Schools and small teaching labs keep asking us for a ducted chemical fume hood on its own two-door storage cabinet, with a cold tap, a small sink, a light and two sockets built in. Most have a short 250 mm duct through the wall with no fan on it, so the hood must make its own draught. I expect 600 a year and want to build it for about €1,300. We're a sheet-metal furniture shop: there's no money for press dies for panels, and our powder oven takes nothing longer than 1.4 m.

It gets a space 1350 mm wide and 750 mm deep, with 2.2 m of headroom, window open included. Keep it under 180 kg. The front opening must be at least 850 wide and 400 high, with at least 0.5 m/s of air through it when the window is fully open. The window should move with one hand at 30 N or less, stay where you let go, and not drop if one part of its support breaks. The worktop carries 1,000 N of apparatus and the cabinet floor 300 N of bottles, spread out. A 300 N forward pull at the top of the hood must not tip it; there is a brick wall behind that we may drill.

Everything gets wiped with detergent, thinned bleach or 70% ethanol. Services are 220 V, 50 Hz through a C14 inlet, with 500 W for the two sockets together, cold water at 6 bar on G1/2, and a 40 mm waste. The tap must take 8 mm bore lab hose. Some customers add gas valves later, so leave two blanked 44.4 mm holes on the front.

---

**What the room and the users ask**

The hood must pull 0.5 m/s through its largest opening, bear 1,000 N on the worktop and resist 300 N at the top. The oven limit rules out sides in one piece from floor to roof. I split the product at 810 mm: a welded cabinet below, and a hood of folded panels bolted to it with four M10 bolts. The outline is 1200 wide, 620 deep and 1800 high.

**Main choices**

| Question | Chosen | Rejected, and why |
|---|---|---|
| Structure | Folded 1.2 mm panels, flanges as posts | Tube frame with cladding: each face is made twice |
| Window | One pane, rising through a slot in the roof | Two telescoping leaves: a second set of tracks, not needed with 2.2 m of headroom |
| Balance | One plate weight on two ropes, behind the back | Two separate weights: one broken rope leaves half the window hanging. Spring balancers: more cost |
| Fan | In the loft above the chamber | On the roof: 1800 + 160 + 85 = 2045 mm, leaving 155 mm for a 250 mm duct to turn |
| Chamber lining | 5 mm compact laminate | Coated steel alone: a scratch exposes steel to acid |

The panels use about 10 m² of sheet, or 94 kg at 1.2 mm. At 2 mm they would weigh 63 kg more and break the mass limit.

**Moving the air**

Raised, the handle stands 509 mm above the rim, and the tracks leave 960 mm between them: 0.49 m². At 0.5 m/s that takes 880 m³/h. I choose a 250 mm axial duct fan giving 1200 m³/h at 100 Pa. If baffle, collector and a short duct cost 55 Pa at 900 m³/h (an estimate), they cost 98 Pa at 1200, so the fan settles there: 0.333 / 0.49 = 0.68 m/s.

The loft is 295 mm high: 80 for a formed collector, 160 for the fan and 55 for the spacers that tie it to the roof. A 900 x 340 baffle hangs 55 mm under the ceiling, so air is drawn from all round it and not straight up the middle.

With the window shut, air enters through the 18 mm gap under the handle, the roof slot and 176 square holes of 8 mm in the front panel. The holes start just above the closed window's top. A bulkhead keeps the loft's wiring apart from the window's well; a screwed hatch gives access.

**A window that stays put**

The pane is 5 mm toughened glass in an aluminium frame. The sash weighs about 8.6 kg. The weight is a plate of 990.6 x 220 x 5 mm: 8.55 kg. It runs in the 23 mm space behind the back.

Each 2 mm rope carries 42 N and turns 90 degrees over each of two pulleys, loading each axle with 60 N. The acetal pulleys run dry on 15 mm axles with the rope at 50 mm, so friction at the handle is 4 x 60 x 0.2 x 15/50 = 14 N. That holds any height without a latch, and covers 1.4 kg of imbalance. Ball bearings would lose this hold.

Travel is 491 mm between rubber bumpers. Raised, 388 mm of the stiles remain in the tracks.

**Worktop, wet corner and dry corner**

The worktop is 12.7 mm phenolic laminate with a bonded rim of the same thickness. It rests on ledges folded from the front rail and the cabinet back. Suppose the ledges give and it bears only 534 mm apart, with 300 mm of its width working: 1000 x 534/4 / (300 x 12.7²/6) = 17 MPa, against the 80 MPa bending strength that EN 438 asks of compact laminate.

Tap and sink stand at the rear left. The tap's seat is 5 mm, so 6 bar pushes on it with only 12 N. A lift of 2.5 mm, two turns of an M10x1.25 spindle, opens 39 mm² round a 20 mm² bore. The barbed nozzle steps from 8 to 11 mm.

Switches, speed control and sockets sit on the right post, outside the chamber. The load is (130 + 12 + 500)/220 = 2.9 A, behind a 10 A main fuse. The left post has the two blanked valve holes.

**Keeping it upright**

Standing free with both doors open, 1,460 N acting about 0.21 m behind the front feet resists only 170 N at 1.8 m. So the cabinet back takes two M8 wall anchors, 1000 apart and 760 up. At 300 N each holds (540 - 307)/0.76/2, about 155 N. The weight's guides and their screws stand about 7 mm behind the hood, so the anchors need spacers.

**Pieces, materials and processes**

No panel needs its own die at 600 a year.

| Pieces | Material | Process and what it asks |
|---|---|---|
| Cabinet and hood panels, doors, roof, hatch | DC01 steel, powder coated | Laser and press brake; one thickness and bend radius |
| Front panel | DC01 steel | Turret punch and brake; 8 mm webs |
| Counterweight, panel brackets | S235 steel, zinc plated | Laser; brackets also folded; tapped |
| Worktop, liners, ceiling, baffle | Phenolic laminate | Router; rims sawn |
| Sash frame and handle | Aluminium 6063-T6, coated | Extruded, sawn, drilled |
| Tracks, weight guides | PVC | Extruded, sawn |
| Collector; duct collar | PVC | Vacuum formed with draft; pipe sawn and turned |
| Pulleys; axles | Acetal; stainless 303 | Turned |
| Tap foot, bonnet, spindle, nozzle | Brass C360 | Turned |
| Gooseneck; tap head | Brass C260; CC754S | Bent tube; investment cast and machined |
| Pulls; sink, knob and caps | ABS; PP | Injection moulded, with draft |
| Bumpers | EPDM | Moulded |

Bought: pane, fan, lamp, switches, speed control, sockets, inlet, hinges, feet, trap, rope fittings and screws. The screws exposed in the chamber are 316 stainless.

**Order of assembly**

1. Weld and coat the cabinet; fit feet and doors.
2. Equip the side walls and bolt them on.
3. Slide in the ceiling from behind, with bulkhead, lamp, fan and collector.
4. Bed the worktop with its sink and tap; fit side liners, tracks and service cover.
5. Fit back, baffle, hatch and weight.
6. Lower the sash in from above; fit pulleys and ropes.
7. Close the roof and front panel. Two M5 screws lock the weight for transport.

**Check against the brief**

| Target | Verdict |
|---|---|
| 1350 x 750 space | Met: 1203 over the side pulls, 646 over knob and rear screws, with doors and socket lids shut |
| 2.2 m headroom | Met by the hood: 1911 with the sash raised. Open for the duct: 370 mm remain above its collar, and a bend of 250 mm centre-line radius needs 375, so a tighter one must be specified and its pressure loss worked out |
| 180 kg | Met by estimate: 149 kg; to be weighed |
| Opening 850 x 400 | Met: 960 x 491 under the bumpers |
| 0.5 m/s | 0.68 estimated, less what leaks in through the front panel's holes and the roof slot; to be tested on a real duct |
| 30 N, stays put | 14 N running, up to about 22 N expected at starts and stops; to be tested |
| No drop if one support breaks | The other rope still joins sash and weight; to be tested, as both will cock in their guides |
| Worktop 1,000 N | Met in the laminate; sag of the ledges to be tested |
| Cabinet floor 300 N | Met: about 39 MPa in the stiffeners, 49 in the floor sheet just past their ends, against a yield of 140 for DC01 |
| 300 N pull | Met by calculation, only when anchored; to be tested |
| Cleaning | Laminate, PVC, PP, glass and coated metal chosen for it; to be tested, with the ABS pulls and speed knob and the polycarbonate rockers, sockets and socket lids, which must change to another plastic if ethanol crazes them |
| 6 bar water | To be pressure tested |
| 500 W sockets | Met: 2.3 A behind their own 5 A fuse |
| Duct, water, waste, hose, C14, valve holes | Met: 250 mm, G1/2, 40 mm, barbs of 8 to 11 mm, C14, two of 44.4 mm |
| 1.4 m oven | Met: the cabinet is the longest coated piece, 1200 |
| €1,300 | Not costed; served by one panel thickness, no panel dies, a plain plate weight and bought electrics. The approved fan, alarm and breaker come on top, so the whole cost must be worked out before release |

Weak spots I accept: a long duct needs a second fan. The hatch can be reached only with the front panel off and the sash down.

Weak spots I don't accept:

- The fan motor sits in the airstream, so this is no hood for heavy flammable vapour. Schools will use solvents in it all the same, so the fan must be one approved for explosive vapour, with the same 1200 m³/h at 100 Pa; its fit in the loft, speed control and price have to be worked out.
- Nothing seals the sash; only inward flow contains the fumes. An airflow alarm must warn when that flow fails or is set too low. Where it senses, what feeds it and which reading stands for 0.5 m/s have to be worked out with the approved fan on a real duct.
- The sockets rely on the building's residual-current breaker. An old school may have none, so a 30 mA one must go ahead of them in the right wall. Its cut-out, its wiring and a test button within reach have to be worked out.

All three needs are missed: the model below still lacks the approved fan, the alarm and the breaker, and I won't release the hood until it has them.

design.py (build123d, millimetres) builds the pieces and their assembly, and ends with product, the parts list, where each made piece names the folder of its shop programs. Its other words: bodies: what moves as one, the first standing still; joins: how the copies of a body hold; joints: a tree, each at 0 in the pose drawn; stops: copies that meet at the end of a range; couples: gears, screws, belts and cables; followers: pushed along until they touch; springs: their two ends; cables: drawn only; order: each copy with the way it comes from, and how far; show: about six seconds of the product at work; carries: the load of its use; yearly: how many are made in a year; spec: the ratings, loads, sizes and flows of such a product; harnesses: wires and cables with their ends, holds and runs, cut to length. Part 1 of 3:

FILE: design.py
"""Ducted steel fume hood, 1200 wide, on a two-door cabinet."""
from math import cos, degrees, radians, sin, tan

from build123d import *

W, D, H = 1200, 620, 1800
T = 1.2  # all steel panels; every bend has an inside radius of one thickness
SIDES = (-1, 1)
UP, DOWN, FRONT, REAR, RIGHT = (0, 0, 1), (0, 0, -1), (0, -1, 0), (0, 1, 0), (1, 0, 0)
LOW, HIGH = (Align.CENTER, Align.CENTER, Align.MIN), (Align.CENTER, Align.CENTER, Align.MAX)
CUT = Mode.SUBTRACT
PILOT, CLEAR = 3.2, 4.5  # for the 4.2 tapping screws
CLINCH = 8.7  # hole for an M6 clinch nut
CATCH = T + 0.35  # barbs catch this far under their flange, behind the sheet and its two coats

# Cabinet
FOOT, FLOOR, BASE = 10, 90, 810  # heights of its lower edge, floor and top
CAB_Y, SEAM_F, SEAM_R, STILE = 63, 122, 542, 20
CAB_H, CAB_Z, CAB_X = BASE - FOOT, (BASE + FOOT) / 2, W / 2 - STILE
RAIL_H, RAIL_D, PLATE_W, PLATE_L, PLATE_T = 140, 76, 25, 40, 8
DOOR_Y, DOOR_T, DOOR_W, DOOR_H, DOOR_Z, GAP = 42, 18, 597, 616, 382, 3
PIVOT_X, PIVOT_Y, HINGE_DZ, SWING = 591.5, 49, 235, 100
CUP_D, CUP_EDGE, CUP_DEEP, PLATE_LINE, PAD_T = 35, 3, 14, 37, 2  # 35 mm cup hinge: screws 48/6, plate on the 37 line of System 32, overlay 18.5
PULL_L, PULL_W, PULL_RIM, PULL_DEEP, PULL_WALL, PULL_X = 90, 35, 4, 14, 1.5, 45
HOOK, ARM_W, SLIT = 40, 10, 1.6  # the pocket leans under its rim by this angle

# Hood
POST = 100
LIP, FLANGE = 100, 98  # a post's inner return, and a wall's other edges
OPEN = W / 2 - POST
HOOD_H, HOOD_Z, POST_X = H - BASE, (H + BASE) / 2, W / 2 - POST / 2
GRIP_DY, GRIP_Z = 172, 875
PANEL_Y, PANEL_Z, PANEL_T, PANEL_EDGE = 3, 1403, 27, 8
STOP_X, STOP_Y = 476, 21  # the upper bumpers
ANGLE_L, ANGLE_LEG, ANGLE_W, ANGLE_T = 90, 32, 18, 4  # brackets behind the front panel
VENT, VENT_PITCH, VENT_GROUP, VENT_GROUPS, VENT_Z = 8, 16, 81, 11, 1451
BUMPER_D, BUMPER_H = 21, 18
PORT_D, CAP_D, PORT_Z = 44.4, 50, (972, 872)  # blanked valve holes, level with the sockets
LINER, BACK_Y = 5, 597
CEILING, RIB_Y, RIB_L, RIB_LOW, ROOF_Y = 1500, 348, 492, 935, 60
CEILING_X, SEAM = OPEN + 19, 2  # the lining's joints leave room for silicone
HATCH_L, HATCH_H, COVER_W, COVER_H, COVER_R, COVER_SEAL, LAP = 800, 200, 160, 300, 12, 2, 22  # service openings in the bulkhead and the right liner
SLAB, TOP_Y, TOP_W, RIM, SILL = 12.7, 8, 999, 25, 75
BENCH, RIM_Z = BASE + SLAB, BASE + 2 * SLAB

# Sash and counterbalance
SASH_Y, SASH_Z, SASH_X = 44, 1187, 485
SASH_H, GLIDE, SIDE_PLAY = 567, 1, 1.5
BAR_W, BAR_H, BAR_T, BAR_WALL, SLOT, SLOT_DEEP, GLASS, GASKET = 19, 31, 18, 1.5, 8, 10, 5, 1.5  # stiles are BAR_W wide, rails BAR_H high
HANDLE_X, HANDLE_H, HANDLE_FRONT, HANDLE_NOSE, HANDLE_WALL = 478, 41, -14, 42, 2
FRAME_LOW, FRAME_TOP, PORT_PITCH, PORT_PILOT, HEAD_HOLE = HANDLE_H - BAR_H, SASH_H - 3, 11, 3.3, 8.5
PANE_X = SASH_X - BAR_W + SLOT_DEEP - GASKET
PANE_LOW, PANE_TOP = HANDLE_H - SLOT_DEEP + GASKET, FRAME_TOP - BAR_H + SLOT_DEEP - GASKET
SHUT, RAISED = RIM_Z + BUMPER_H - SASH_Z, PANEL_Z - BUMPER_H - HANDLE_H - SASH_Z  # raised, the sash stands 111 above the walls and needs that headroom
TRACK_TOP, TRACK_DEEP, TRACK_WALL, TRACK_FIN = 1742, 20, 2, 27  # the tracks run up to the pulleys
ROPE_X, ROPE_HOLE, LUG_H, LUG_REACH, LUG_W, LUG_T = 493, 2.5, 40, 10, 10, 3
LUG_EYE = Pos(ROPE_X - SASH_X - GLIDE, 0) * Rot(90, 0, 0)
PULLEY_D, PULLEY_RIM, PULLEY_T, PULLEY_OFF, JOURNAL = 50, 54, 6, OPEN - ROPE_X, 15  # four dry journals hold the sash with about 14 N
PULLEY_Z, REAR_PULLEY_Z, KEEPER = H - 1.3 - PULLEY_RIM / 2, 1765, 49  # the roof, and slots KEEPER high in the back, keep the ropes in their grooves
WEIGHT_Y, WEIGHT_H, WEIGHT_T, EYE_X, EYE_T = 610, 220, 5, 476, 3  # one weight, as heavy as the sash, hangs on both ropes behind the back
GUIDE_L, GUIDE_DEEP, GUIDE_PLAY = 760, 14, 1
WEIGHT_L, WEIGHT_Z = 2 * (OPEN - T - TRACK_WALL - SIDE_PLAY), HOOD_Z + (SHUT + RAISED) / 2

# Exhaust and lamp
DUCT_D, DUCT_Y, DUCT_HOLE = 250, 380, 280  # a 250 mm hose or pipe socket goes down through the roof, 85 deep over the collar
SPACER_D, SPACER_L = 20, 55
FAN_L, FAN_W, FAN_FLANGE, FAN_BOLT, FAN_SOCKET = 160, 280, 8, 110, 20
FAN_Z, COLLAR_L, COLLAR_WALL = H - SPACER_L - FAN_L, 105, 4
CONE_L, CONE_W, CONE_TOP, CONE_T, CONE_RIM = 480, 320, 290, 2.5, 30
CONE_H = FAN_Z - CEILING - LINER - CONE_T
LAMP_Y, WINDOW_L, WINDOW_W = 145, 480, 50

# Water
TAP_X, TAP_Y, SINK_X, SINK_Y = -447, 478, -316, 480
TAP_H, REACH, TUBE_D, TUBE_WALL, TUBE_R, SOCKET = 185, 107, 18, 2.5, 36, 12
G12, G12_PITCH, SHANK, NECK, WATERWAY = 20.96, 1.814, 50, 22, 12  # G1/2 water inlet
HEAD_D, HEAD_ARM, HEAD_DROP, HEAD_BOSS, BOSS_D, LEAN = 22, 26, 27, 38, 23, 35
SEAT, BORE, LIFT, SPINDLE_D, SPINDLE_PITCH = 21, 5, 2.5, 10, 1.25  # the supply comes in under the seat
KNOB_AT, KNOB_L, KNOB_D, KNOB_FOOT, HUB_AT, STEM_END = 29, 45, 38, 32, 52.5, 64
SINK_D, SINK_NECK, SINK_DEEP, SINK_WALL, REBATE = 135, 108, 90, 3, 4.2
TAIL_D, TAIL_L, TAIL_PITCH = 47.8, 26, 2.309  # G1 1/2 waste
TRAP_IN, TRAP_OUT = 18, 57
TRAP_Z = TRAP_IN - SINK_DEEP - TAIL_L
DRAIN_Z = BENCH + TRAP_Z - TRAP_OUT


def facing(point, way):
    """A place whose z points this way, with y upright."""
    return Plane(point, x_dir=RIGHT if way[2] else Vector(UP).cross(Vector(way)), z_dir=way).location


def inward(s):
    return (-s, 0, 0)


def both(places):
    return places[-1] + places[1]


def spin(s):
    """Turns a piece of the right side round for the left."""
    return Rot(0, 0, 90 - 90 * s)


# Places of the panels
FRONT_STILE = {s: facing((s * W / 2, (CAB_Y + SEAM_F) / 2, CAB_Z), inward(s)) for s in SIDES}
CAB_FLOOR = facing((0, (CAB_Y + D) / 2 - T * 1.5, FLOOR), DOWN)
CAB_BACK = facing((0, D - T, CAB_Z), FRONT)
CAB_RAIL = facing((0, CAB_Y, BASE - RAIL_H / 2), REAR)
DOOR = {s: facing((s * (DOOR_W + GAP) / 2, DOOR_Y, DOOR_Z), REAR) * spin(s) for s in SIDES}
LINING = {s: DOOR[s] * Pos(0, 0, DOOR_T) * Rot(180, 0, 0) for s in SIDES}
WALL = {s: facing((s * W / 2, D / 2, HOOD_Z), inward(s)) for s in SIDES}
RIB = {(s, z): facing((s * (POST_X - T / 2), RIB_Y, z), DOWN) * spin(s) for s in SIDES for z in (RIB_LOW, CEILING)}
HOOD_BACK = facing((0, BACK_Y, HOOD_Z), REAR)
ROOF = facing((0, (ROOF_Y + D) / 2, H + T), DOWN)
PANEL = facing((0, PANEL_Y, (PANEL_Z + H) / 2), REAR)
ANGLES = {(s, z): Plane((s * OPEN, STOP_Y, z + up * (T + ANGLE_L / 2)), (0, 0, up), inward(s)).location for z, up in ((PANEL_Z, 1), (H, -1)) for s in SIDES}
WORKTOP = Pos(0, (TOP_Y + BACK_Y) / 2, BASE)
LINER_Y, LINER_END, LINER_H = SASH_Y + TRACK_FIN + SEAM, BACK_Y - LINER, CEILING - SEAM - RIM_Z
SIDE_LINER = {s: facing((s * OPEN, (LINER_Y + LINER_END) / 2, RIM_Z + LINER_H / 2), inward(s)) for s in SIDES}
COVER = facing((OPEN - LINER, 220, 1290), inward(1))
REAR_LINER = facing((0, BACK_Y, (RIM_Z + CEILING + LINER) / 2), FRONT)
TOP_LINER = Pos(0, 0, CEILING)
BEAM = Pos(0, BACK_Y - 25, CEILING + LINER)
BULKHEAD = facing((0, LIP, (CEILING + LINER + H) / 2), FRONT)
HATCH = BULKHEAD * Pos(0, 0, T)
COLLECTOR = Pos(0, DUCT_Y, CEILING + LINER)
BAFFLE = Pos(0, DUCT_Y, CEILING - SPACER_L - LINER)
LAMP = Pos(0, LAMP_Y, CEILING + LINER)
FAN = Pos(0, DUCT_Y, FAN_Z)
COLLAR = FAN * Pos(0, 0, FAN_L - FAN_SOCKET)
TRACK_Z = (RIM_Z + TRACK_TOP) / 2
TRACK = {s: Pos(s * OPEN, SASH_Y, TRACK_Z) * Rot(0, 90 - 90 * s, 0) for s in SIDES}
SASH = Pos(0, SASH_Y, SASH_Z)
RAILS = [SASH * Pos(0, 0, z) * Rot(0, turn, 0) for z, turn in ((FRAME_LOW + BAR_H / 2, 90), (FRAME_TOP - BAR_H / 2, -90))]
PORTS = [Pos(SLOT_DEEP / 2, 0) * spin(s) * Pos(PORT_PITCH / 2, 0) for s in SIDES]  # screw ports in a rail's section, open toward each other
SASH_STILE = {s: SASH * spin(s) * Pos(SASH_X - BAR_W / 2, 0, (FRAME_LOW + SASH_H) / 2) for s in SIDES}
GLIDES = {s: SASH * spin(s) * Pos(SASH_X + GLIDE / 2, 0, FRAME_LOW) for s in SIDES}
LUG = {s: SASH * spin(s) * Pos(SASH_X + GLIDE, 0, FRAME_LOW + LUG_H) * Rot(-90, 0, 0) for s in SIDES}
ROPE_STOP = {s: SASH * Pos(s * ROPE_X, 0, FRAME_LOW + LUG_H - LUG_T - 8) for s in SIDES}
PULLEYS = {"front": {s: Plane((s * ROPE_X, SASH_Y + PULLEY_D / 2, PULLEY_Z), FRONT, (s, 0, 0)).location for s in SIDES},
           "rear": {s: Plane((s * EYE_X, WEIGHT_Y - (EYE_T + PULLEY_D) / 2, REAR_PULLEY_Z), FRONT, inward(s)).location for s in SIDES}}
AXLES = {end: {s: p * Pos(0, 0, PULLEY_OFF) for s, p in pair.items()} for end, pair in PULLEYS.items()}
WEIGHT = facing((0, WEIGHT_Y, WEIGHT_Z), REAR)
GUIDE = {s: Pos(s * (OPEN - T), WEIGHT_Y + WEIGHT_T / 2, HOOD_Z) * Rot(0, 90 - 90 * s, 0) for s in SIDES}
TAP = Pos(TAP_X, TAP_Y, BENCH)
HEAD = TAP * Pos(REACH, 0, TAP_H)
VALVE_IN_HEAD = Pos(-2, 0, -13) * Rot(0, LEAN, 0)
VALVE = HEAD * VALVE_IN_HEAD
NOZZLE = HEAD * Pos(0, 0, -HEAD_DROP - 1.2)  # squeezes its washer by a fifth
SINK = Pos(SINK_X, SINK_Y, BENCH)

# Places of the fittings
FEET = [Pos(s * (W / 2 - T - PLATE_W / 2), y, FOOT) for s in SIDES for y in (CAB_Y + T + PLATE_L / 2, D - 2 * T - PLATE_L / 2)]
HINGES = {s: [Pos(s * PIVOT_X, PIVOT_Y, DOOR_Z + dz) * Rot(0, 90 - 90 * s, 0) for dz in (-HINGE_DZ, HINGE_DZ)] for s in SIDES}
DOOR_PULLS = {s: facing((s * PULL_X, DOOR_Y, DOOR_Z), FRONT) * Rot(0, 0, 90 * s) for s in SIDES}
GRIPS = {s: [facing((s * W / 2, D / 2 + dy, GRIP_Z), (s, 0, 0)) for dy in (-GRIP_DY, GRIP_DY)] for s in SIDES}
CAPS = [facing((-POST_X, 0, z), FRONT) for z in PORT_Z]
SOCKETS = [facing((POST_X, 0, z), FRONT) for z in PORT_Z]
ROCKERS = [facing((POST_X + dx, 0, z), FRONT) for dx, z in ((0, 1383), (-19, 1200), (19, 1200))]
DIAL = facing((POST_X, 0, 1455), FRONT)
INLET, FUSES = Pos(545, 550, H), [Pos(545, y, H) for y in (500, 460)]
BLOCK, EARTH = Pos(542, RIB_Y, CEILING), Pos(555, 440, CEILING - T)
MOUNTS = [facing((W / 2 - T, y, z), inward(1)) * Rot(0, 0, a) for y, z, a in
          ((410, 1620, 0), (280, 1620, 0), (150, 1620, 0), (62, 1560, 90), (62, 1310, 90), (62, 1190, 90), (62, 1080, 90), (62, 975, 90), (62, 915, 90))]
LEAD_MOUNTS = [Pos(x, y, CEILING + LINER) * Rot(0, 0, a) for x, y, a in ((450, 365, 0), (450, 310, 0), (375, 200, 55))]
TOP_BUMPERS = [facing((s * STOP_X, STOP_Y, PANEL_Z), DOWN) for s in SIDES]
SASH_BUMPERS = [facing((s * 467, SASH_Y - 8, SASH_Z), DOWN) for s in SIDES]
EYES, TRANSIT = ([facing((s * x, WEIGHT_Y, WEIGHT_Z + WEIGHT_H / 2 - 10), FRONT) for s in SIDES] for x in (EYE_X, 380))

# Screws, each at the face that it clamps
BOLTS = {s: [facing((s * 545, y, BASE - T), DOWN) for y in (118, D - 35)] for s in SIDES}
PLATE_X, PLATE_Y = CAB_X - PIVOT_X, CAB_Y + PLATE_LINE - PIVOT_Y
CUP_X, CUP_Y = DOOR_W + GAP / 2 - CUP_EDGE - CUP_D / 2 - PIVOT_X, DOOR_Y + DOOR_T - PIVOT_Y
PLATE_HOLES = [facing((PLATE_X - 3, PLATE_Y, z), inward(1)) for z in (-16, 16)]
CUP_HOLES = [facing((CUP_X - 6, CUP_Y + 1.5, z), REAR) for z in (-24, 24)]
CUP, PAD = facing((CUP_X, CUP_Y, 0), REAR), facing((PLATE_X, (CAB_Y + SEAM_F) / 2 - PIVOT_Y, 0), RIGHT)
PLATE_SCREWS = {s: [h * p for h in HINGES[s] for p in PLATE_HOLES] for s in SIDES}
CUP_SCREWS = {s: [h * p for h in HINGES[s] for p in CUP_HOLES] for s in SIDES}
TRACK_SCREWS = {s: [facing((s * (OPEN - TRACK_WALL), SASH_Y + 20, TRACK_Z + dz), inward(s)) for dz in (-420, -140, 140, 420)] for s in SIDES}
LINER_SCREWS = {s: [facing((s * (OPEN - LINER), RIB_Y + dy, CEILING - 13), inward(s)) for dy in (-170, 170)] for s in SIDES}
COVER_SCREWS = [COVER * Pos(s * (COVER_W + LAP) / 2, k * (COVER_H + LAP) / 2, COVER_SEAL + LINER) for s in SIDES for k in (-1, 0, 1)]
BACK_SCREWS = {s: [facing((s * (OPEN + 14), D + T, HOOD_Z + dz), REAR) for dz in (-440, 440)] for s in SIDES}
GUIDE_SCREWS = {s: [facing((s * (OPEN + 14), D + T + TRACK_WALL, HOOD_Z + dz), REAR) for dz in (-300, 0, 300)] for s in SIDES}
CEILING_SCREWS = {s: [facing((s * (OPEN + 10), RIB_Y + dy, CEILING + LINER), UP) for dy in (-130, 130)] for s in SIDES}
EDGE_SCREWS, BEAM_SCREWS = [facing((x, LIP - 18, CEILING), DOWN) for x in (-420, 0, 420)], [facing((s * 300, BACK_Y - 35, CEILING), DOWN) for s in SIDES]
BULKHEAD_SCREWS = {s: [facing((s * (OPEN - T), LIP - 11, z), inward(s)) for z in (1590, 1710)] for s in SIDES}
HATCH_SCREWS = [HATCH * Pos(k * (HATCH_L + LAP) / 2, s * (HATCH_H + LAP) / 2, T) for s in SIDES for k in (-1, 0, 1)]
ANGLE_HOLES = [Pos(x, 0, ANGLE_T) for x in (-20, 35)]
ANGLE_SCREWS = {s: [ANGLES[s, z] * p for z in (PANEL_Z, H) for p in ANGLE_HOLES] for s in SIDES}
PANEL_SCREWS = [Pos(s * STOP_X, STOP_Y, H) for s in SIDES]
LAMP_SCREWS = [facing((s * 275, LAMP_Y, CEILING), DOWN) for s in SIDES]
ROOF_SCREWS = {s: [facing((s * (OPEN + 14), y, H + T), UP) for y in (75, 320, 565)] for s in SIDES}
RIDGE_SCREWS = [facing((0, y, H + T), UP) for y in (LIP - 13, BACK_Y + 13)]
HANGERS = [Pos(x, DUCT_Y + y, CEILING) for x in (-255, 255) for y in (-110, 110)]
FAN_CORNERS = [FAN * Pos(s * FAN_BOLT, k * FAN_BOLT) for s in SIDES for k in SIDES]
FAN_SCREWS, FAN_HANGERS = [p * facing((0, 0, -CONE_T), DOWN) for p in FAN_CORNERS], [p * Pos(0, 0, FAN_L + SPACER_L) for p in FAN_CORNERS]
SOCKET_SCREWS = [p * Pos(x, 0, 6) for p in SOCKETS for x in (-30, 30)]
HANDLE_SCREWS = [facing((x, SASH_Y, SASH_Z), DOWN) for x in (-240, 0, 240)]
BLOCK_SCREWS = [BLOCK * Pos(0, y, 4) for y in (-38, 38)]
LUG_SCREWS, CORNER_SCREWS = ({s: [facing((s * x, SASH_Y, (rail * port).position.Z), (s, 0, 0)) for port in PORTS] for s in SIDES}
                             for rail, x in zip(RAILS, (SASH_X + GLIDE + LUG_T, SASH_X - BAR_W + SLOT_DEEP + BAR_WALL)))


def pan(length, width, t=T, **edges):
    """A sheet on z = 0, to outside sizes, whose named edges are folded up.
    Each edge is (height, lip turned in or, if negative, out, length left off at both ends)."""
    turns = {"east": 0, "north": 90, "west": 180, "south": 270}
    flat = {a: (width if a % 180 else length) / 2 - (2 * t if e in edges else 0) for e, a in turns.items()}
    with BuildPart() as sheet:
        with Locations((-flat[180], -flat[270])):
            Box(flat[0] + flat[180], flat[90] + flat[270], t, align=Align.MIN)
        for edge, sizes in edges.items():
            height, lip, trim = (*sizes, 0, 0)[:3]
            a = turns[edge]
            x, start, end = flat[a] + 1.5 * t, flat[(a + 90) % 360] - trim, flat[(a + 270) % 360] - trim
            tip = [(x, height - t / 2), (x - lip + (t if lip > 0 else -t) / 2, height - t / 2)] if lip else [(x, height)]
            with BuildSketch(Plane(Rot(0, 0, a) * Plane.XZ.offset(-start).location)):
                with BuildLine():
                    FilletPolyline((x - 3 * t, t / 2), (x, t / 2), *tip, radius=1.5 * t)
                trace(line_width=t)
            extrude(amount=start + end)
    return sheet.part


def drill(place, spots, d, depth=10):
    """Holes in the piece that stands at place, where the fittings at spots pass."""
    with Locations(*[place.inverse() * p for p in spots]):
        Cylinder(d / 2, 2 * depth, mode=CUT)


def pierce(place, spots, length, width, depth=5):
    """The same for rectangular cut-outs."""
    with Locations(*[place.inverse() * p for p in spots]):
        Box(length, width, 2 * depth, mode=CUT)


def turned(*outline):
    """A round piece from its half section of (radius, z)."""
    with BuildPart() as piece:
        with BuildSketch(Plane.XZ):
            Polygon(*outline, align=None)
        revolve(axis=Axis.Z)
    return piece.part


def ring(outer, inner, height):
    return turned((inner / 2, 0), (outer / 2, 0), (outer / 2, height), (inner / 2, height))


def drilled(place, d, depth, point=118):
    """A blind hole with the drill's point, from place along its -z."""
    add(place * turned((0, 0), (d / 2, 0), (d / 2, -depth), (0, -depth - d / 2 / tan(radians(point / 2)))), mode=CUT)


# ---------------------------------------------------------------- cabinet
PULL_HOLE = (PULL_L - 2 * PULL_RIM + 0.4, PULL_W - 2 * PULL_RIM + 0.4)


def front_and_rear(s, front, rear):
    return {"east": front, "west": rear} if s > 0 else {"east": rear, "west": front}


def make_front_stile():
    return pan(SEAM_F - CAB_Y, CAB_H, east=(STILE,), west=(STILE,))


def make_hinge_pad():
    with BuildPart() as pad:  # welded between both flanges of a front stile
        Box(SEAM_F - CAB_Y - 2 * T, 80, PAD_T, align=LOW)
        drill(PAD, PLATE_HOLES, PILOT)
    return pad.part


def make_rear_stile():
    return pan(D - SEAM_R, CAB_H, east=(STILE,), west=(STILE,))


def make_cabinet_side():
    return pan(SEAM_R - SEAM_F, CAB_H, east=(STILE,), west=(STILE,), north=(STILE,), south=(STILE,))


def make_foot_plate(tapped=True):
    with BuildPart() as plate:  # welded into a corner along two edges
        with BuildSketch():
            RectangleRounded(PLATE_W, PLATE_L, 2)
            if tapped:
                Circle(4, mode=CUT)  # M8
        extrude(amount=PLATE_T)
    return plate.part


def make_floor_stiffener():
    return pan(60, D - CAB_Y - 27, east=(18,), west=(18,))


def make_cabinet_floor():
    depth = D - CAB_Y - T
    with BuildPart() as floor:
        add(pan(W - 2 * T, depth, north=(FLOOR - FOOT,), south=(20,), east=(20,), west=(20,)))  # north is the plinth
        for y0, y1, z1 in ((CAB_Y - 5, SEAM_F + 2, 18), (CAB_Y + 1, SEAM_F + 2, 30), (SEAM_R - 2, D, 30)):  # notches for the stiles
            pierce(CAB_FLOOR, [Pos(s * W / 2, (y0 + y1) / 2, FLOOR) for s in SIDES], 2 * STILE + 1, y1 - y0, z1)
    return floor.part


def make_cabinet_back():
    with BuildPart() as back:
        add(pan(W - 8, CAB_H, north=(RAIL_D - 8, 15)))
        drill(CAB_BACK, [BOLTS[s][1] for s in SIDES], 11)
        drill(CAB_BACK, [facing((x, D, DRAIN_Z), REAR) for x in (TAP_X, SINK_X)], 60)  # water and drain
        drill(CAB_BACK, [facing((s * OPEN, D, BASE - 50), REAR) for s in SIDES], 9)  # two M8 wall anchors keep it from tipping
    return back.part


def make_front_rail():
    with BuildPart() as rail:
        add(pan(2 * CAB_X, RAIL_H, north=(RAIL_D, 15), south=(15,), east=(SEAM_F - CAB_Y,), west=(SEAM_F - CAB_Y,)))  # its ends close the stiles
        drill(CAB_RAIL, [BOLTS[s][0] for s in SIDES], 11)
    return rail.part


APRON_H = BASE - DOOR_Z - DOOR_H / 2 - GAP - 1


def make_apron():
    edge = (CAB_Y - DOOR_Y,)
    return pan(2 * DOOR_W + GAP, APRON_H, east=edge, west=edge, north=edge, south=edge)


def make_door():
    edge = (DOOR_T,)
    with BuildPart() as door:
        add(pan(DOOR_W, DOOR_H, east=edge, west=edge, north=edge, south=edge))
        pierce(DOOR[1], [DOOR_PULLS[1]], *PULL_HOLE)
    return door.part


def make_door_lining():
    edge = (DOOR_T - 3,)
    with BuildPart() as lining:
        add(pan(DOOR_W - 2 * T, DOOR_H - 2 * T, east=edge, north=edge, south=edge))
        drill(LINING[1], [h * CUP for h in HINGES[1]], CUP_D + 0.2)
        drill(LINING[1], CUP_SCREWS[1], PILOT)
    return lining.part


def pull_pocket(top, bottom, wall=0):
    """The leaning body of a pull between two heights or, less its wall, the hollow."""
    with BuildPart() as pocket:
        for z in (top, bottom):
            with BuildSketch(Plane.XY.offset(z)), Locations((0, -(z + T / 2) * tan(radians(HOOK)))):
                RectangleRounded(PULL_L - 2 * (PULL_RIM + wall) + z / 20, PULL_W - 2 * PULL_RIM - 1 - 2.6 * wall + z / 20, 3.5 - wall)
        loft()
    return pocket.part


def pull_band(width, top, bottom):
    """A strip that leans with the pocket, through both its end walls."""
    with BuildPart() as band:
        with BuildSketch(Plane.YZ):
            Polygon(*[(s * width / 2 - (z + T / 2) * tan(radians(HOOK)), z) for s, z in ((-1, top), (-1, bottom), (1, bottom), (1, top))], align=None)
        extrude(amount=PULL_L, both=True)
    return band.part


def make_pull():
    end, floor = PULL_L / 2 - PULL_RIM, PULL_WALL - PULL_DEEP
    with BuildPart() as pull:
        with BuildSketch():
            RectangleRounded(PULL_L, PULL_W, 2)
        with BuildSketch(Plane.XY.offset(PULL_WALL)):
            RectangleRounded(PULL_L - 0.1, PULL_W - 2 * PULL_WALL * tan(radians(HOOK + 2)), 2)
        loft()
        add(pull_pocket(0, -PULL_DEEP))
        with BuildSketch(Plane.XZ.offset(1)):  # barbs on slit arms snap behind the sheet
            Polygon((0, -CATCH), (0, -5), (end - 0.2, -5), (end + 0.8, -CATCH - 0.5), (end + 0.8, -CATCH), align=None)
            mirror(about=Plane.YZ)
        extrude(amount=-6)
        add(pull_band(ARM_W + 2 * SLIT, 0, floor + 1) - pull_band(ARM_W, -CATCH, floor), mode=CUT)
        add(pull_pocket(PULL_WALL, floor, PULL_WALL), mode=CUT)
    return pull.part


# ---------------------------------------------------------------- hood shell
def wall(s):
    """A side wall; its front flange is the post."""
    place = WALL[s]
    with BuildPart() as shell:
        add(pan(D, HOOD_H, north=(FLANGE,), south=(FLANGE,), **front_and_rear(s, (POST, LIP), (FLANGE,))))
        pierce(place, GRIPS[s], *PULL_HOLE)
        pierce(place, [facing((s * OPEN, D, CEILING + LINER / 2), REAR)], 2 * (CEILING_X - OPEN + 2), LINER + 4)  # the ceiling slides in here
        drill(place, BOLTS[s], 12.5)  # centres a DIN 929 M10 weld nut
        drill(place, [AXLES["front"][s]], CLINCH)
        drill(place, TRACK_SCREWS[s] + BACK_SCREWS[s] + GUIDE_SCREWS[s] + ROOF_SCREWS[s] + BULKHEAD_SCREWS[s] + ANGLE_SCREWS[s], PILOT)
        if s < 0:
            drill(place, CAPS, PORT_D)
        else:
            drill(place, SOCKETS, 46)
            drill(place, SOCKET_SCREWS, PILOT)
            drill(place, [DIAL], 10.2)
            drill(place, FUSES, 13)
            pierce(place, ROCKERS, 22.2, 28.2)
            pierce(place, [INLET], 27.5, 19.5)
    return shell.part


def make_left_wall():
    return wall(-1)


def make_right_wall():
    return wall(1)


def make_rib():
    place = RIB[1, CEILING]
    with BuildPart() as rib:
        add(pan(POST - T, RIB_L, east=(22,), west=(22,)))
        drill(place, CEILING_SCREWS[1] + BLOCK_SCREWS, PILOT, 7)
        drill(place, LINER_SCREWS[1], PILOT)
        drill(place, [EARTH], 4)
    return rib.part


def make_hood_back():
    depth = D - BACK_Y
    with BuildPart() as back:
        add(pan(2 * OPEN, HOOD_H, east=(depth + T, -26), west=(depth + T, -26), north=(depth,), south=(depth,)))
        drill(HOOD_BACK, both(BACK_SCREWS) + both(GUIDE_SCREWS), CLEAR)
        drill(HOOD_BACK, RIDGE_SCREWS[1:], PILOT)
        pierce(HOOD_BACK, [facing((s * EYE_X, BACK_Y, REAR_PULLEY_Z), REAR) for s in SIDES], PULLEY_T + 3, KEEPER)
        for spots, d in ((EYES, 20), (TRANSIT, 6.6)):  # with the sash shut a key reaches the rope ends here, and two M5 screws lock the weight for transport
            drill(HOOD_BACK, [Pos(0, 0, -SHUT) * p for p in spots], d, 20)
    return back.part


def make_roof():
    with BuildPart() as roof:
        add(pan(W - 40, D - ROOF_Y, north=(20, 0, 105)))
        drill(ROOF, [Pos(0, DUCT_Y, H)], DUCT_HOLE)
        drill(ROOF, both(ROOF_SCREWS) + RIDGE_SCREWS, CLEAR)
        drill(ROOF, FAN_HANGERS, 6.6)
        pierce(ROOF, [FUSES[0] * Pos(0, 7, 0)], 44, 126)
    return roof.part


def make_panel_bracket(tapped=True):
    with BuildPart() as bracket:  # leads the sash's blow on its bumper into the post
        add(pan(ANGLE_L, ANGLE_W, ANGLE_T, west=(ANGLE_LEG,)))
        drill(Pos(), ANGLE_HOLES, CLEAR)
        if tapped:
            drill(ANGLES[1, H], PANEL_SCREWS[1:], 4)  # M4
    return bracket.part


def make_front_panel():
    with BuildPart() as panel:
        add(pan(2 * OPEN - 2, H - PANEL_Z, east=(PANEL_EDGE,), west=(PANEL_EDGE,), north=(PANEL_T,), south=(PANEL_T,)))
        drill(PANEL, TOP_BUMPERS + PANEL_SCREWS, CLEAR)
        with Locations((0, VENT_Z - PANEL.position.Z)), GridLocations(VENT_GROUP, 0, VENT_GROUPS, 1), GridLocations(VENT_PITCH, VENT_PITCH, 4, 4):
            Box(VENT, VENT, 4 * T, mode=CUT)
    return panel.part


def make_bumper():
    r = BUMPER_D / 2
    return turned((2.25, 0), (r, 0), (r - 2, BUMPER_H - 1), (r - 3, BUMPER_H), (4.8, BUMPER_H), (4.5, 5), (2.25, 5))


FINGER_GAP = 0.6  # between a cap's fingers, as a share of its hole


def pry_notch(d):
    with BuildPart() as notch:
        with BuildSketch(), Locations((0, -d / 2)):
            Rectangle(6, 3)
        extrude(amount=0.7, taper=5)
    return notch.part


def plug(d, hole, grip):
    """A flat cap whose four fingers snap behind a wall this thick; their catches slope, so it can be prised off."""
    r, tip = hole / 2 - 0.1, -grip - 3.5
    finger = [(r, 0), (r, -grip), (r + 0.45, -grip - 1.5), (r + 0.45, -grip - 1.8), (r - 0.2, tip), (r - 0.9, tip), (r - 1, 0)]
    with BuildPart() as cap:
        add(turned((0, 1.8), (d / 2 - 0.8, 1.8), (d / 2, 1.2), (d / 2, 0), *finger, (0, 0)))
        with BuildSketch(), PolarLocations(0, 2, angular_range=180):
            Rectangle(d, FINGER_GAP * hole)
        extrude(amount=tip, mode=CUT)
        add(pry_notch(d), mode=CUT)
    return cap.part


def make_blanking_cap():
    return plug(CAP_D, PORT_D, CATCH)


# ---------------------------------------------------------------- chamber
def make_worktop():
    with BuildPart() as top:
        Box(TOP_W, BACK_Y - TOP_Y, SLAB, align=LOW)
        drill(WORKTOP, [TAP], 22, SLAB)
        drill(WORKTOP, [SINK], SINK_NECK + 2, SLAB)
        drill(WORKTOP, [SINK], SINK_D + 1, REBATE)
    return top.part


RIM_L = BACK_Y - TOP_Y - SILL - RIM


def make_sill():
    return Box(TOP_W, SILL, SLAB, align=LOW)


def make_rear_rim():
    return Box(TOP_W, RIM, SLAB, align=LOW)


def make_side_rim():
    return Box(RIM_L, RIM, SLAB, align=LOW)


def side_liner(s):
    with BuildPart() as liner:
        Box(LINER_END - LINER_Y, LINER_H, LINER, align=LOW)
        drill(SIDE_LINER[s], LINER_SCREWS[s], 5.5)
    return liner.part


def make_side_liner():
    return side_liner(-1)


def make_service_liner():
    with BuildPart() as liner:  # a hand reaches the controls' backs through it
        add(side_liner(1))
        with BuildSketch(Plane(SIDE_LINER[1].inverse() * COVER)):
            RectangleRounded(COVER_W, COVER_H, COVER_R)
        extrude(amount=LINER, mode=CUT)
        drill(SIDE_LINER[1], COVER_SCREWS, PORT_PILOT, 15)
    return liner.part


def make_service_cover(t=LINER):
    with BuildPart() as cover:
        with BuildSketch():
            RectangleRounded(COVER_W + 2 * LAP, COVER_H + 2 * LAP, COVER_R)
        extrude(amount=t)
        drill(COVER, COVER_SCREWS, CLEAR)
    return cover.part


def make_cover_gasket():
    with BuildPart() as seal:  # 3 mm foam, squeezed by a third
        add(make_service_cover(COVER_SEAL + 1))
        with BuildSketch():
            RectangleRounded(COVER_W, COVER_H, COVER_R)
        extrude(amount=LINER, mode=CUT)
    return seal.part


def make_rear_liner():
    return Box(2 * OPEN, CEILING + LINER - RIM_Z - 2 * SEAM, LINER, align=LOW)  # runs on behind the side liners and the ceiling


def make_ceiling():
    with BuildPart() as ceiling:
        with BuildSketch() as board:
            for half, front in ((CEILING_X, LIP + 4), (OPEN - 2.5, SASH_Y + 14)):  # it lies on the ribs, and reaches forward to the sash
                with Locations((-half, front)):
                    Rectangle(2 * half, LINER_END - SEAM - front, align=Align.MIN)
            fillet(board.vertices().group_by(Axis.Y)[1].sort_by(Axis.X)[1:3], 6)
            with Locations((0, DUCT_Y)):
                RectangleRounded(CONE_L - 10, CONE_W - 10, 40, mode=CUT)
            with Locations((0, LAMP_Y)):
                RectangleRounded(WINDOW_L, WINDOW_W, 10, mode=CUT)
        extrude(amount=LINER)
        drill(TOP_LINER, both(CEILING_SCREWS) + EDGE_SCREWS + BEAM_SCREWS + LAMP_SCREWS, CLEAR)
        drill(TOP_LINER, HANGERS, 6.6)
    return ceiling.part


def make_ceiling_beam():
    with BuildPart() as beam:  # welded to the back, it carries the ceiling's rear edge
        add(pan(2 * (OPEN - LINER), 2 * (BACK_Y - BEAM.position.Y), north=(30,)))
        pierce(BEAM, [COLLECTOR], CONE_L + 2 * CONE_RIM + 6, CONE_W + 2 * CONE_RIM + 6)
        drill(BEAM, BEAM_SCREWS, PILOT)
    return beam.part


def make_bulkhead():
    with BuildPart() as bulkhead:  # shuts the fan, lamp and wiring off from the sash's well, which is open to the chamber
        add(pan(2 * OPEN, H - CEILING - LINER, east=(18,), west=(18,), north=(22, 0, 12), south=(28,)))
        pierce(BULKHEAD, [HATCH], HATCH_L, HATCH_H)
        pierce(BULKHEAD, [facing((s * (ROPE_X - 4), LIP, H), FRONT) for s in SIDES], 12, 14)  # the ropes pass here
        drill(BULKHEAD, EDGE_SCREWS + HATCH_SCREWS + RIDGE_SCREWS[:1], PILOT)
        drill(BULKHEAD, both(BULKHEAD_SCREWS), CLEAR)
    return bulkhead.part


def make_hatch():
    with BuildPart() as hatch:
        with BuildSketch():
            RectangleRounded(HATCH_L + 2 * LAP, HATCH_H + 2 * LAP, 5)
        extrude(amount=T)
        drill(HATCH, HATCH_SCREWS, CLEAR)
    return hatch.part


def make_lamp_window():
    return Box(WINDOW_L + 30, WINDOW_W + 30, 4, align=LOW)


def make_baffle():
    with BuildPart() as baffle:
        with BuildSketch():
            RectangleRounded(900, CONE_W + 20, 10)
        extrude(amount=LINER)
        drill(BAFFLE, HANGERS, 6.6, 2 * SPACER_L)
    return baffle.part


SPACER_ENDS, SPACER_TAP = [Pos(), facing((0, 0, -SPACER_L), DOWN)], 18


def make_baffle_spacer():
    with BuildPart() as spacer:
        Cylinder(SPACER_D / 2, SPACER_L, align=HIGH)
        Cylinder(2.5, SPACER_L, align=HIGH, mode=CUT)
        with Locations(*SPACER_ENDS):
            Cylinder(3, SPACER_TAP, align=HIGH, mode=CUT)  # M6
    return spacer.part


def collector_form(grow=0):
    """The inside of the collector, or with its wall the outside."""
    with BuildPart() as form:
        with BuildSketch(Plane.XY.offset(grow)):
            RectangleRounded(CONE_L + 0.9 * grow, CONE_W + 1.6 * grow, 40 + grow)
        with BuildSketch(Plane.XY.offset(CONE_H + grow)):
            RectangleRounded(CONE_TOP + 0.9 * grow, CONE_TOP + 1.6 * grow, 40 + grow)
        loft()
        fillet(form.edges().group_by(Axis.Z)[-1], 4 + grow)
    return form.part


def make_collector():
    with BuildPart() as collector:
        Box(CONE_L + 2 * CONE_RIM, CONE_W + 2 * CONE_RIM, CONE_T, align=LOW)
        add(collector_form(CONE_T))
        add(collector_form(), mode=CUT)
        drill(COLLECTOR, [FAN], DUCT_D - 2 * COLLAR_WALL)
        drill(COLLECTOR, FAN_SCREWS, CLEAR)
        drill(COLLECTOR, HANGERS, 6.6)
    return collector.part


COLLAR_MOUTH = [(DUCT_D / 2 - dr, COLLAR_L - dz) for dr, dz in ((1.5, 0), (0, 4), (0, 8), (1.2, 10), (1.2, 23), (0, 25))]  # lead-in, and a groove that a hose clamp bites into


def make_duct_collar():
    r = DUCT_D / 2
    return turned((r - COLLAR_WALL, COLLAR_L), *COLLAR_MOUTH, (r, 0), (r - COLLAR_WALL, 0))


# ---------------------------------------------------------------- sash
def make_track():
    half, wall = BAR_T / 2 + 0.5, TRACK_WALL
    with BuildPart() as track:
        with BuildSketch():
            Rectangle(TRACK_DEEP, 2 * (half + wall), align=(Align.MAX, Align.CENTER))
            Rectangle(wall, TRACK_FIN, align=(Align.MAX, Align.MIN))
            with Locations((-wall, 0)):
                Rectangle(TRACK_DEEP, 2 * half, align=(Align.MAX, Align.CENTER), mode=CUT)
            with Locations(*[(SASH_X + GLIDE + SIDE_PLAY - OPEN + wall / 2, s * (half - 1.5)) for s in SIDES]):  # ledges keep a way for the rope
                Rectangle(wall, 3)
        extrude(amount=(TRACK_TOP - RIM_Z) / 2, both=True)
        drill(TRACK[1], TRACK_SCREWS[1], CLEAR)
    return track.part


def make_handle():
    wall, side = HANDLE_WALL, BAR_T / 2 + 0.3
    with BuildPart() as handle:  # a channel round the bottom rail
        with BuildSketch(Plane.YZ):
            with BuildLine():
                FilletPolyline((-side, HANDLE_H - 1), (1 - HANDLE_NOSE, HANDLE_H - 1), (1 - HANDLE_NOSE, HANDLE_H - 16), radius=7)
            trace(line_width=wall)
            with Locations((HANDLE_FRONT, 0)):
                Rectangle(side - HANDLE_FRONT, wall, align=Align.MIN)
            for y, height in ((HANDLE_FRONT, HANDLE_H), (-3 - wall, FRAME_LOW), (3, FRAME_LOW), (side, FRAME_LOW + 15)):  # the rail stands on the two ribs
                with Locations((y, 0)):
                    Rectangle(wall, height, align=Align.MIN)
        extrude(amount=HANDLE_X, both=True)
        drill(SASH, SASH_BUMPERS, PILOT, wall)
        drill(SASH, HANDLE_SCREWS, CLEAR, wall)
    return handle.part


def sash_bar(length, width, ports=()):
    """A glazing profile, along z, its slot toward -x."""
    with BuildPart() as bar:
        with BuildSketch():
            Rectangle(width, BAR_T)
            Rectangle(width - 2 * BAR_WALL, BAR_T - 2 * BAR_WALL, mode=CUT)
            with Locations((-width / 2, 0)):
                Rectangle(SLOT_DEEP + BAR_WALL, SLOT + 2 * BAR_WALL, align=(Align.MIN, Align.CENTER))
                Rectangle(SLOT_DEEP, SLOT, align=(Align.MIN, Align.CENTER), mode=CUT)
            for port in ports:
                with Locations(port):
                    Circle(PILOT / 2 + 2.2)
                    Circle(PILOT / 2, mode=CUT)
                    Rectangle(5, 1.6, align=(Align.MAX, Align.CENTER), mode=CUT)
        extrude(amount=length / 2, both=True)
    return bar.part


def make_sash_stile():
    with BuildPart() as stile:  # two screws at each corner draw it onto a rail
        add(sash_bar(SASH_H - FRAME_LOW, BAR_W))
        drill(SASH_STILE[1], LUG_SCREWS[1] + CORNER_SCREWS[1], CLEAR, BAR_W)
        drill(SASH_STILE[1], [p * Pos(0, 0, 7) for p in CORNER_SCREWS[1]], HEAD_HOLE, 2)  # the upper heads lie inside, clear of the pulleys
    return stile.part


def make_sash_rail():
    return sash_bar(2 * (SASH_X - BAR_W), BAR_H, PORTS)


def make_bottom_rail():
    with BuildPart() as rail:
        add(make_sash_rail())
        drill(RAILS[0], HANDLE_SCREWS, PORT_PILOT, FRAME_LOW + 10)
    return rail.part


def gasket(length):
    """The glazing channel, along z, open toward -x; the pane's edge is at the origin."""
    with BuildPart() as channel:
        with BuildSketch():
            with Locations((GASKET, 0)):
                Rectangle(SLOT_DEEP, SLOT, align=(Align.MAX, Align.CENTER))
            Rectangle(SLOT_DEEP, GLASS - 0.6, align=(Align.MAX, Align.CENTER), mode=CUT)  # the pane squeezes it by a sixth
        extrude(amount=length / 2, both=True)
    return channel.part


def make_stile_gasket():
    return gasket(PANE_TOP - PANE_LOW)


def make_rail_gasket():
    return gasket(2 * (SASH_X - BAR_W))


def make_rope_lug():
    with BuildPart() as lug:
        with BuildSketch():
            Rectangle(LUG_REACH, LUG_T, align=Align.MIN)
            Rectangle(LUG_T, LUG_H, align=Align.MIN)
        extrude(amount=LUG_W / 2, both=True)
        drill(LUG[1], LUG_SCREWS[1], CLEAR, LUG_T)
        drill(Pos(), [LUG_EYE], ROPE_HOLE)  # the rope is threaded before its stop is swaged, so it stays in when slack
    return lug.part


def make_pulley_bracket():
    with BuildPart() as bracket:  # spot welded to the back
        add(pan(2 * (BACK_Y - AXLES["rear"][1].position.Y), 50, PAD_T, west=(30,)))
        drill(Pos(), [Pos()], CLINCH)
    return bracket.part


ROPE_GROOVE, PULLEY_BORE, HUB_D, HUB_H = 3, JOURNAL + 0.2, 21, PULLEY_OFF - PULLEY_T / 2 - 0.3
AXLE_L, AXLE_HEAD_D, AXLE_HEAD, AXLE_BORE = PULLEY_OFF + PULLEY_T / 2 + 0.3, 19, 2, 6.4


def make_pulley():
    with BuildPart() as pulley:
        Cylinder(PULLEY_RIM / 2, PULLEY_T)
        add(Pos(0, 0, -ROPE_GROOVE / 2) * ring(PULLEY_RIM, PULLEY_D - 2, ROPE_GROOVE), mode=CUT)
        Cylinder(HUB_D / 2, PULLEY_T / 2 + HUB_H, align=LOW)
        Hole(PULLEY_BORE / 2)
    return pulley.part


AXLE_OUTSIDE = [(JOURNAL / 2 - 0.3, 0), (JOURNAL / 2, -0.3), (JOURNAL / 2, -AXLE_L), (AXLE_HEAD_D / 2, -AXLE_L), (AXLE_HEAD_D / 2, -AXLE_L - AXLE_HEAD)]


def make_pulley_axle():
    return turned((AXLE_BORE / 2, 0), *AXLE_OUTSIDE, (AXLE_BORE / 2, -AXLE_L - AXLE_HEAD))


def make_weight(tapped=True):
    with BuildPart() as weight:  # if a rope parts, weight and sash cock in their guides and still balance on the other
        with BuildSketch():
            RectangleRounded(WEIGHT_L, WEIGHT_H, 8)
        extrude(amount=WEIGHT_T)
        if tapped:
            drill(WEIGHT, EYES + TRANSIT, 5)  # M5
    return weight.part


def make_weight_guide():
    wall, half, rear = TRACK_WALL, WEIGHT_T / 2 + GUIDE_PLAY, D + T - GUIDE[1].position.Y
    with BuildPart() as guide:  # a channel with a fin that is screwed to the back's lip
        with BuildSketch():
            Rectangle(GUIDE_DEEP, 2 * (half + wall), align=(Align.MAX, Align.CENTER))
            Rectangle(wall, rear, align=(Align.MAX, Align.MIN))
            with Locations((-wall, rear)):
                Rectangle(26, wall, align=Align.MIN)
            with Locations((-wall, 0)):
                Rectangle(GUIDE_DEEP, 2 * half, align=(Align.MAX, Align.CENTER), mode=CUT)
        extrude(amount=GUIDE_L / 2, both=True)
        drill(GUIDE[1], GUIDE_SCREWS[1], CLEAR)
    return guide.part


# ---------------------------------------------------------------- tap and sink
TUBE_SEAT = TUBE_D / 2 + 0.05
FOOT_OUTSIDE = [(G12 / 2 - 1.3, -SHANK), (G12 / 2, 1.3 - SHANK), (G12 / 2, 0), (25, 0), (25, 3), (22, 5), (12, 6), (12, NECK - 1), (11, NECK)]
FOOT_INSIDE = [(TUBE_SEAT, NECK), (TUBE_SEAT, NECK - SOCKET), (WATERWAY / 2, NECK - SOCKET), (WATERWAY / 2, -SHANK)]


def make_tap_foot():
    return turned(*FOOT_OUTSIDE, *FOOT_INSIDE)


NECK_RISE, NECK_RUN = TAP_H - NECK + SOCKET, REACH - HEAD_ARM + SOCKET


def make_gooseneck():
    with BuildPart() as neck:
        with BuildLine(Plane.XZ):
            FilletPolyline((0, 0), (0, NECK_RISE), (NECK_RUN, NECK_RISE), radius=TUBE_R)
        with BuildSketch():
            Circle(TUBE_D / 2)
            Circle(TUBE_D / 2 - TUBE_WALL, mode=CUT)
        sweep()
    return neck.part


HEAD_INLET, HEAD_OUTLET = facing((-HEAD_ARM, 0, 0), inward(1)), facing((0, 0, -HEAD_DROP), DOWN)
HEAD_TOP = VALVE_IN_HEAD * Pos(0, 0, HEAD_BOSS)


def head_casting(stock=0):
    with BuildPart() as casting:
        Sphere(BOSS_D / 2 + 1)
        Box(30, BOSS_D + 0.4, 30, mode=Mode.INTERSECT)  # flats take the riser
        for port, length in ((HEAD_INLET, HEAD_ARM), (HEAD_OUTLET, HEAD_DROP)):
            with Locations(port):
                Cylinder(HEAD_D / 2, length, align=HIGH)
        with Locations(HEAD_TOP * Pos(0, 0, stock)):  # faced for the copper ring
            Cylinder(BOSS_D / 2, HEAD_BOSS - 6 + stock, align=HIGH)
    return casting.part


BONNET_D, CHAMBER, BONNET_TAP, NOZZLE_TAP = 18, 16.5, 12, 8
INLET_DEEP, THROAT_DEEP, OUTLET_DEEP = HEAD_ARM + 6.5, HEAD_BOSS - 14, NOZZLE_TAP + 3

POCKET_D, POCKET_DEEP = 10, 2.1  # round the seat; the spindle lands on its rim before the washer is crushed
PASSAGE_X, PASSAGE_D = 6.2, 4  # beside the seat, from the chamber down to the nozzle


def make_tap_head():
    with BuildPart() as head:
        add(head_casting())
        for port, d, depth in ((HEAD_INLET, 2 * TUBE_SEAT, SOCKET), (HEAD_TOP, CHAMBER, HEAD_BOSS - SEAT - POCKET_DEEP), (HEAD_TOP, POCKET_D, HEAD_BOSS - SEAT),
                               (HEAD_TOP, BONNET_D, BONNET_TAP), (HEAD_OUTLET, 12, NOZZLE_TAP)):
            drilled(port, d, depth, 180)  # tube socket, chamber, valve seat, M18x1.5 and M12x1
        for port, d, depth in ((HEAD_INLET, BORE, INLET_DEEP), (HEAD_TOP, BORE, THROAT_DEEP), (HEAD_TOP * Pos(PASSAGE_X, 0), PASSAGE_D, HEAD_BOSS), (HEAD_OUTLET, 11, OUTLET_DEEP)):
            drilled(port, d, depth)
    return head.part


BONNET_AF, BONNET_HEX, COPPER, BONNET_IN, BONNET_BORE = 22, 11, 1.5, 12.5, 12
BONNET_OUTSIDE = [(BONNET_D / 2 - dr, -dz) for dr, dz in ((1, BONNET_IN), (0, BONNET_IN - 1), (0, COPPER + 3), (1.1, COPPER + 3), (1.1, COPPER), (0, COPPER), (0, 0))]  # the last land centres the copper ring
BONNET_INSIDE = [(BONNET_BORE / 2 + 0.5, -BONNET_IN), (BONNET_BORE / 2, 1.5 - BONNET_IN), (BONNET_BORE / 2, 0)]  # with a lead-in for the O-ring


def make_bonnet():
    with BuildPart() as bonnet:
        with BuildSketch():
            RegularPolygon(BONNET_AF / 2, 6, major_radius=False)
        extrude(amount=BONNET_HEX)
        add(turned(*BONNET_OUTSIDE, *BONNET_INSIDE[::-1]))  # M18x1.5
        Cylinder(SPINDLE_D / 2, BONNET_HEX, align=LOW, mode=CUT)  # M10x1.25
    return bonnet.part


WASHER_T, PIN, TIP, SQUARE, SQUARE_TAPER = 3, 2.5, SEAT - 2, 6, 0.6
PLUNGER, SHOULDER, GLAND = SEAT + WASHER_T - 0.4, HEAD_BOSS + COPPER - LIFT, 31
PLUNGER_R, GLAND_D, RELIEF_D, STEM_D = BONNET_BORE / 2 - 0.05, 9.5, 8.2, 8.4
SPINDLE_FOOT = [(1.1, TIP), (2, TIP + 1.2), (2, PLUNGER - WASHER_T), (PIN / 2, PLUNGER - WASHER_T), (PIN / 2, PLUNGER),  # the pin's head keeps the washer on
                (PLUNGER_R - 0.2, PLUNGER), (PLUNGER_R, PLUNGER + 0.5), (PLUNGER_R, GLAND), (GLAND_D / 2, GLAND), (GLAND_D / 2, GLAND + 2), (PLUNGER_R, GLAND + 2)]
SPINDLE_STEM = [(PLUNGER_R, SHOULDER), (RELIEF_D / 2, SHOULDER), (RELIEF_D / 2, SHOULDER + 2), (SPINDLE_D / 2, SHOULDER + 2), (SPINDLE_D / 2, HUB_AT - 1),
                (STEM_D / 2, HUB_AT), (STEM_D / 2, STEM_END)]


def make_spindle():
    with BuildPart() as spindle:
        add(turned((0, TIP), *SPINDLE_FOOT, *SPINDLE_STEM, (0, STEM_END)))
        with BuildSketch(Plane.XY.offset(STEM_END)):
            Circle(SPINDLE_D / 2)
            Rectangle(SQUARE, SQUARE, mode=CUT)
        extrude(amount=HUB_AT - STEM_END, taper=SQUARE_TAPER, mode=CUT)
        drilled(Pos(0, 0, STEM_END), 2.5, 10)
        with Locations((0, 0, STEM_END)):
            Cylinder(1.5, 7, align=HIGH, mode=CUT)  # M3
    return spindle.part


KNOB_WEB, KNOB_BORE, KNOB_GRIP, KNOB_CAP_D = STEM_END - KNOB_AT, 31, 3.5, 36


def make_tap_knob():
    foot, top, hub = KNOB_FOOT / 2, KNOB_D / 2, HUB_AT - KNOB_AT
    groove = [(KNOB_BORE / 2 + dr, KNOB_L - KNOB_GRIP - dz) for dr, dz in ((0.1, -KNOB_GRIP), (0, 0.3), (0.4, 1.5), (0.4, 2), (-0.1, 3.5))]  # takes the cap's catches
    with BuildPart() as knob:
        add(turned((foot - 2, 0), (foot, 0), (top, KNOB_L - 1.5), (top, KNOB_L), *groove, (top - 3.8, KNOB_WEB + 2.5), (1.7, KNOB_WEB + 2.5),
                   (1.7, hub), (6.5, hub), (6.8, KNOB_WEB), (foot - 2.4, KNOB_WEB)))
        with BuildSketch(Plane.XY.offset(KNOB_WEB)):  # takes the spindle's square
            Rectangle(SQUARE + 0.06, SQUARE + 0.06)
        extrude(amount=hub - KNOB_WEB, taper=-SQUARE_TAPER, mode=CUT)
        with PolarLocations(foot + 1.5, 12, 15), Locations(Rot(0, 3.5, 0) * Pos(0, 0, -1)):  # grip flutes
            Cylinder(2.2, KNOB_L + 2, align=LOW, mode=CUT)
    return knob.part


def make_knob_cap():
    with BuildPart() as cap:
        add(plug(KNOB_CAP_D, KNOB_BORE, KNOB_GRIP))
        with BuildSketch(cap.faces().sort_by(Axis.Z)[-1]):  # sunk centre
            Circle(12)
        extrude(amount=-0.5, taper=60, mode=CUT)
    return cap.part


NOZZLE_AF, NOZZLE_IN, NOZZLE_COLLAR, NOZZLE_BORE, BARBS, BARB_L = 19, 8.5, 11.5, 4, (11, 10, 9, 8), 8.5  # for hose of 7 to 10 bore
NOZZLE_TIP = -NOZZLE_COLLAR - len(BARBS) * BARB_L
NOZZLE_THREAD = [(5.3, NOZZLE_IN), (6, NOZZLE_IN - 0.7), (6, 3), (5.2, 3), (5.2, 1), (6, 1), (6, 0), (11.5, 0)]  # M12x1, and a land that centres its seal
NOZZLE_BARBS = [(11.5, 4 - NOZZLE_COLLAR), (6, -NOZZLE_COLLAR),
                *[(d / 2 - dr, -NOZZLE_COLLAR - i * BARB_L - dz) for i, d in enumerate(BARBS) for dr, dz in ((1, 0), (1, 2), (0, 2))], (BARBS[-1] / 2 - 1, NOZZLE_TIP)]


def make_nozzle():
    with BuildPart() as nozzle:
        add(turned((NOZZLE_BORE / 2, NOZZLE_IN), *NOZZLE_THREAD, *NOZZLE_BARBS, (NOZZLE_BORE / 2, NOZZLE_TIP)))
        with BuildSketch():  # for a spanner
            RegularPolygon(NOZZLE_AF / 2, 6, major_radius=False)
        extrude(amount=-NOZZLE_TIP, both=True, mode=Mode.INTERSECT)
        drilled(Pos(0, 0, NOZZLE_IN), BORE, NOZZLE_IN + NOZZLE_COLLAR)
    return nozzle.part


def make_sink():
    r, tail, wall, floor = SINK_NECK / 2, TAIL_D / 2, SINK_WALL, -SINK_DEEP
    with BuildPart() as sink:
        add(turned((0, floor), (tail - wall, floor), (r - 9, floor + 6), (r - wall - 2, floor + 12), (r - wall - 1.1, -35), (r - wall - 0.6, -2), (r - 1.6, 0), (SINK_D / 2 - 0.5, 0),
                   (SINK_D / 2, -0.8), (SINK_D / 2, -wall), (r, -wall), (r, -35), (r - 1.3, -36), (r - 2, floor + 10.5), (r - 7.5, floor + 3.3), (tail, floor - 2.3), (tail, floor - TAIL_L),
                   (tail - wall + 0.3, floor - TAIL_L), (tail - wall, floor - wall), (0, floor - wall)))
        with Locations((0, 0, floor)), PolarLocations(12, 6):  # strainer
            Cylinder(4, 4 * wall, mode=CUT)
        with Locations((0, 0, floor)):
            Cylinder(5, 4 * wall, mode=CUT)
    return sink.part
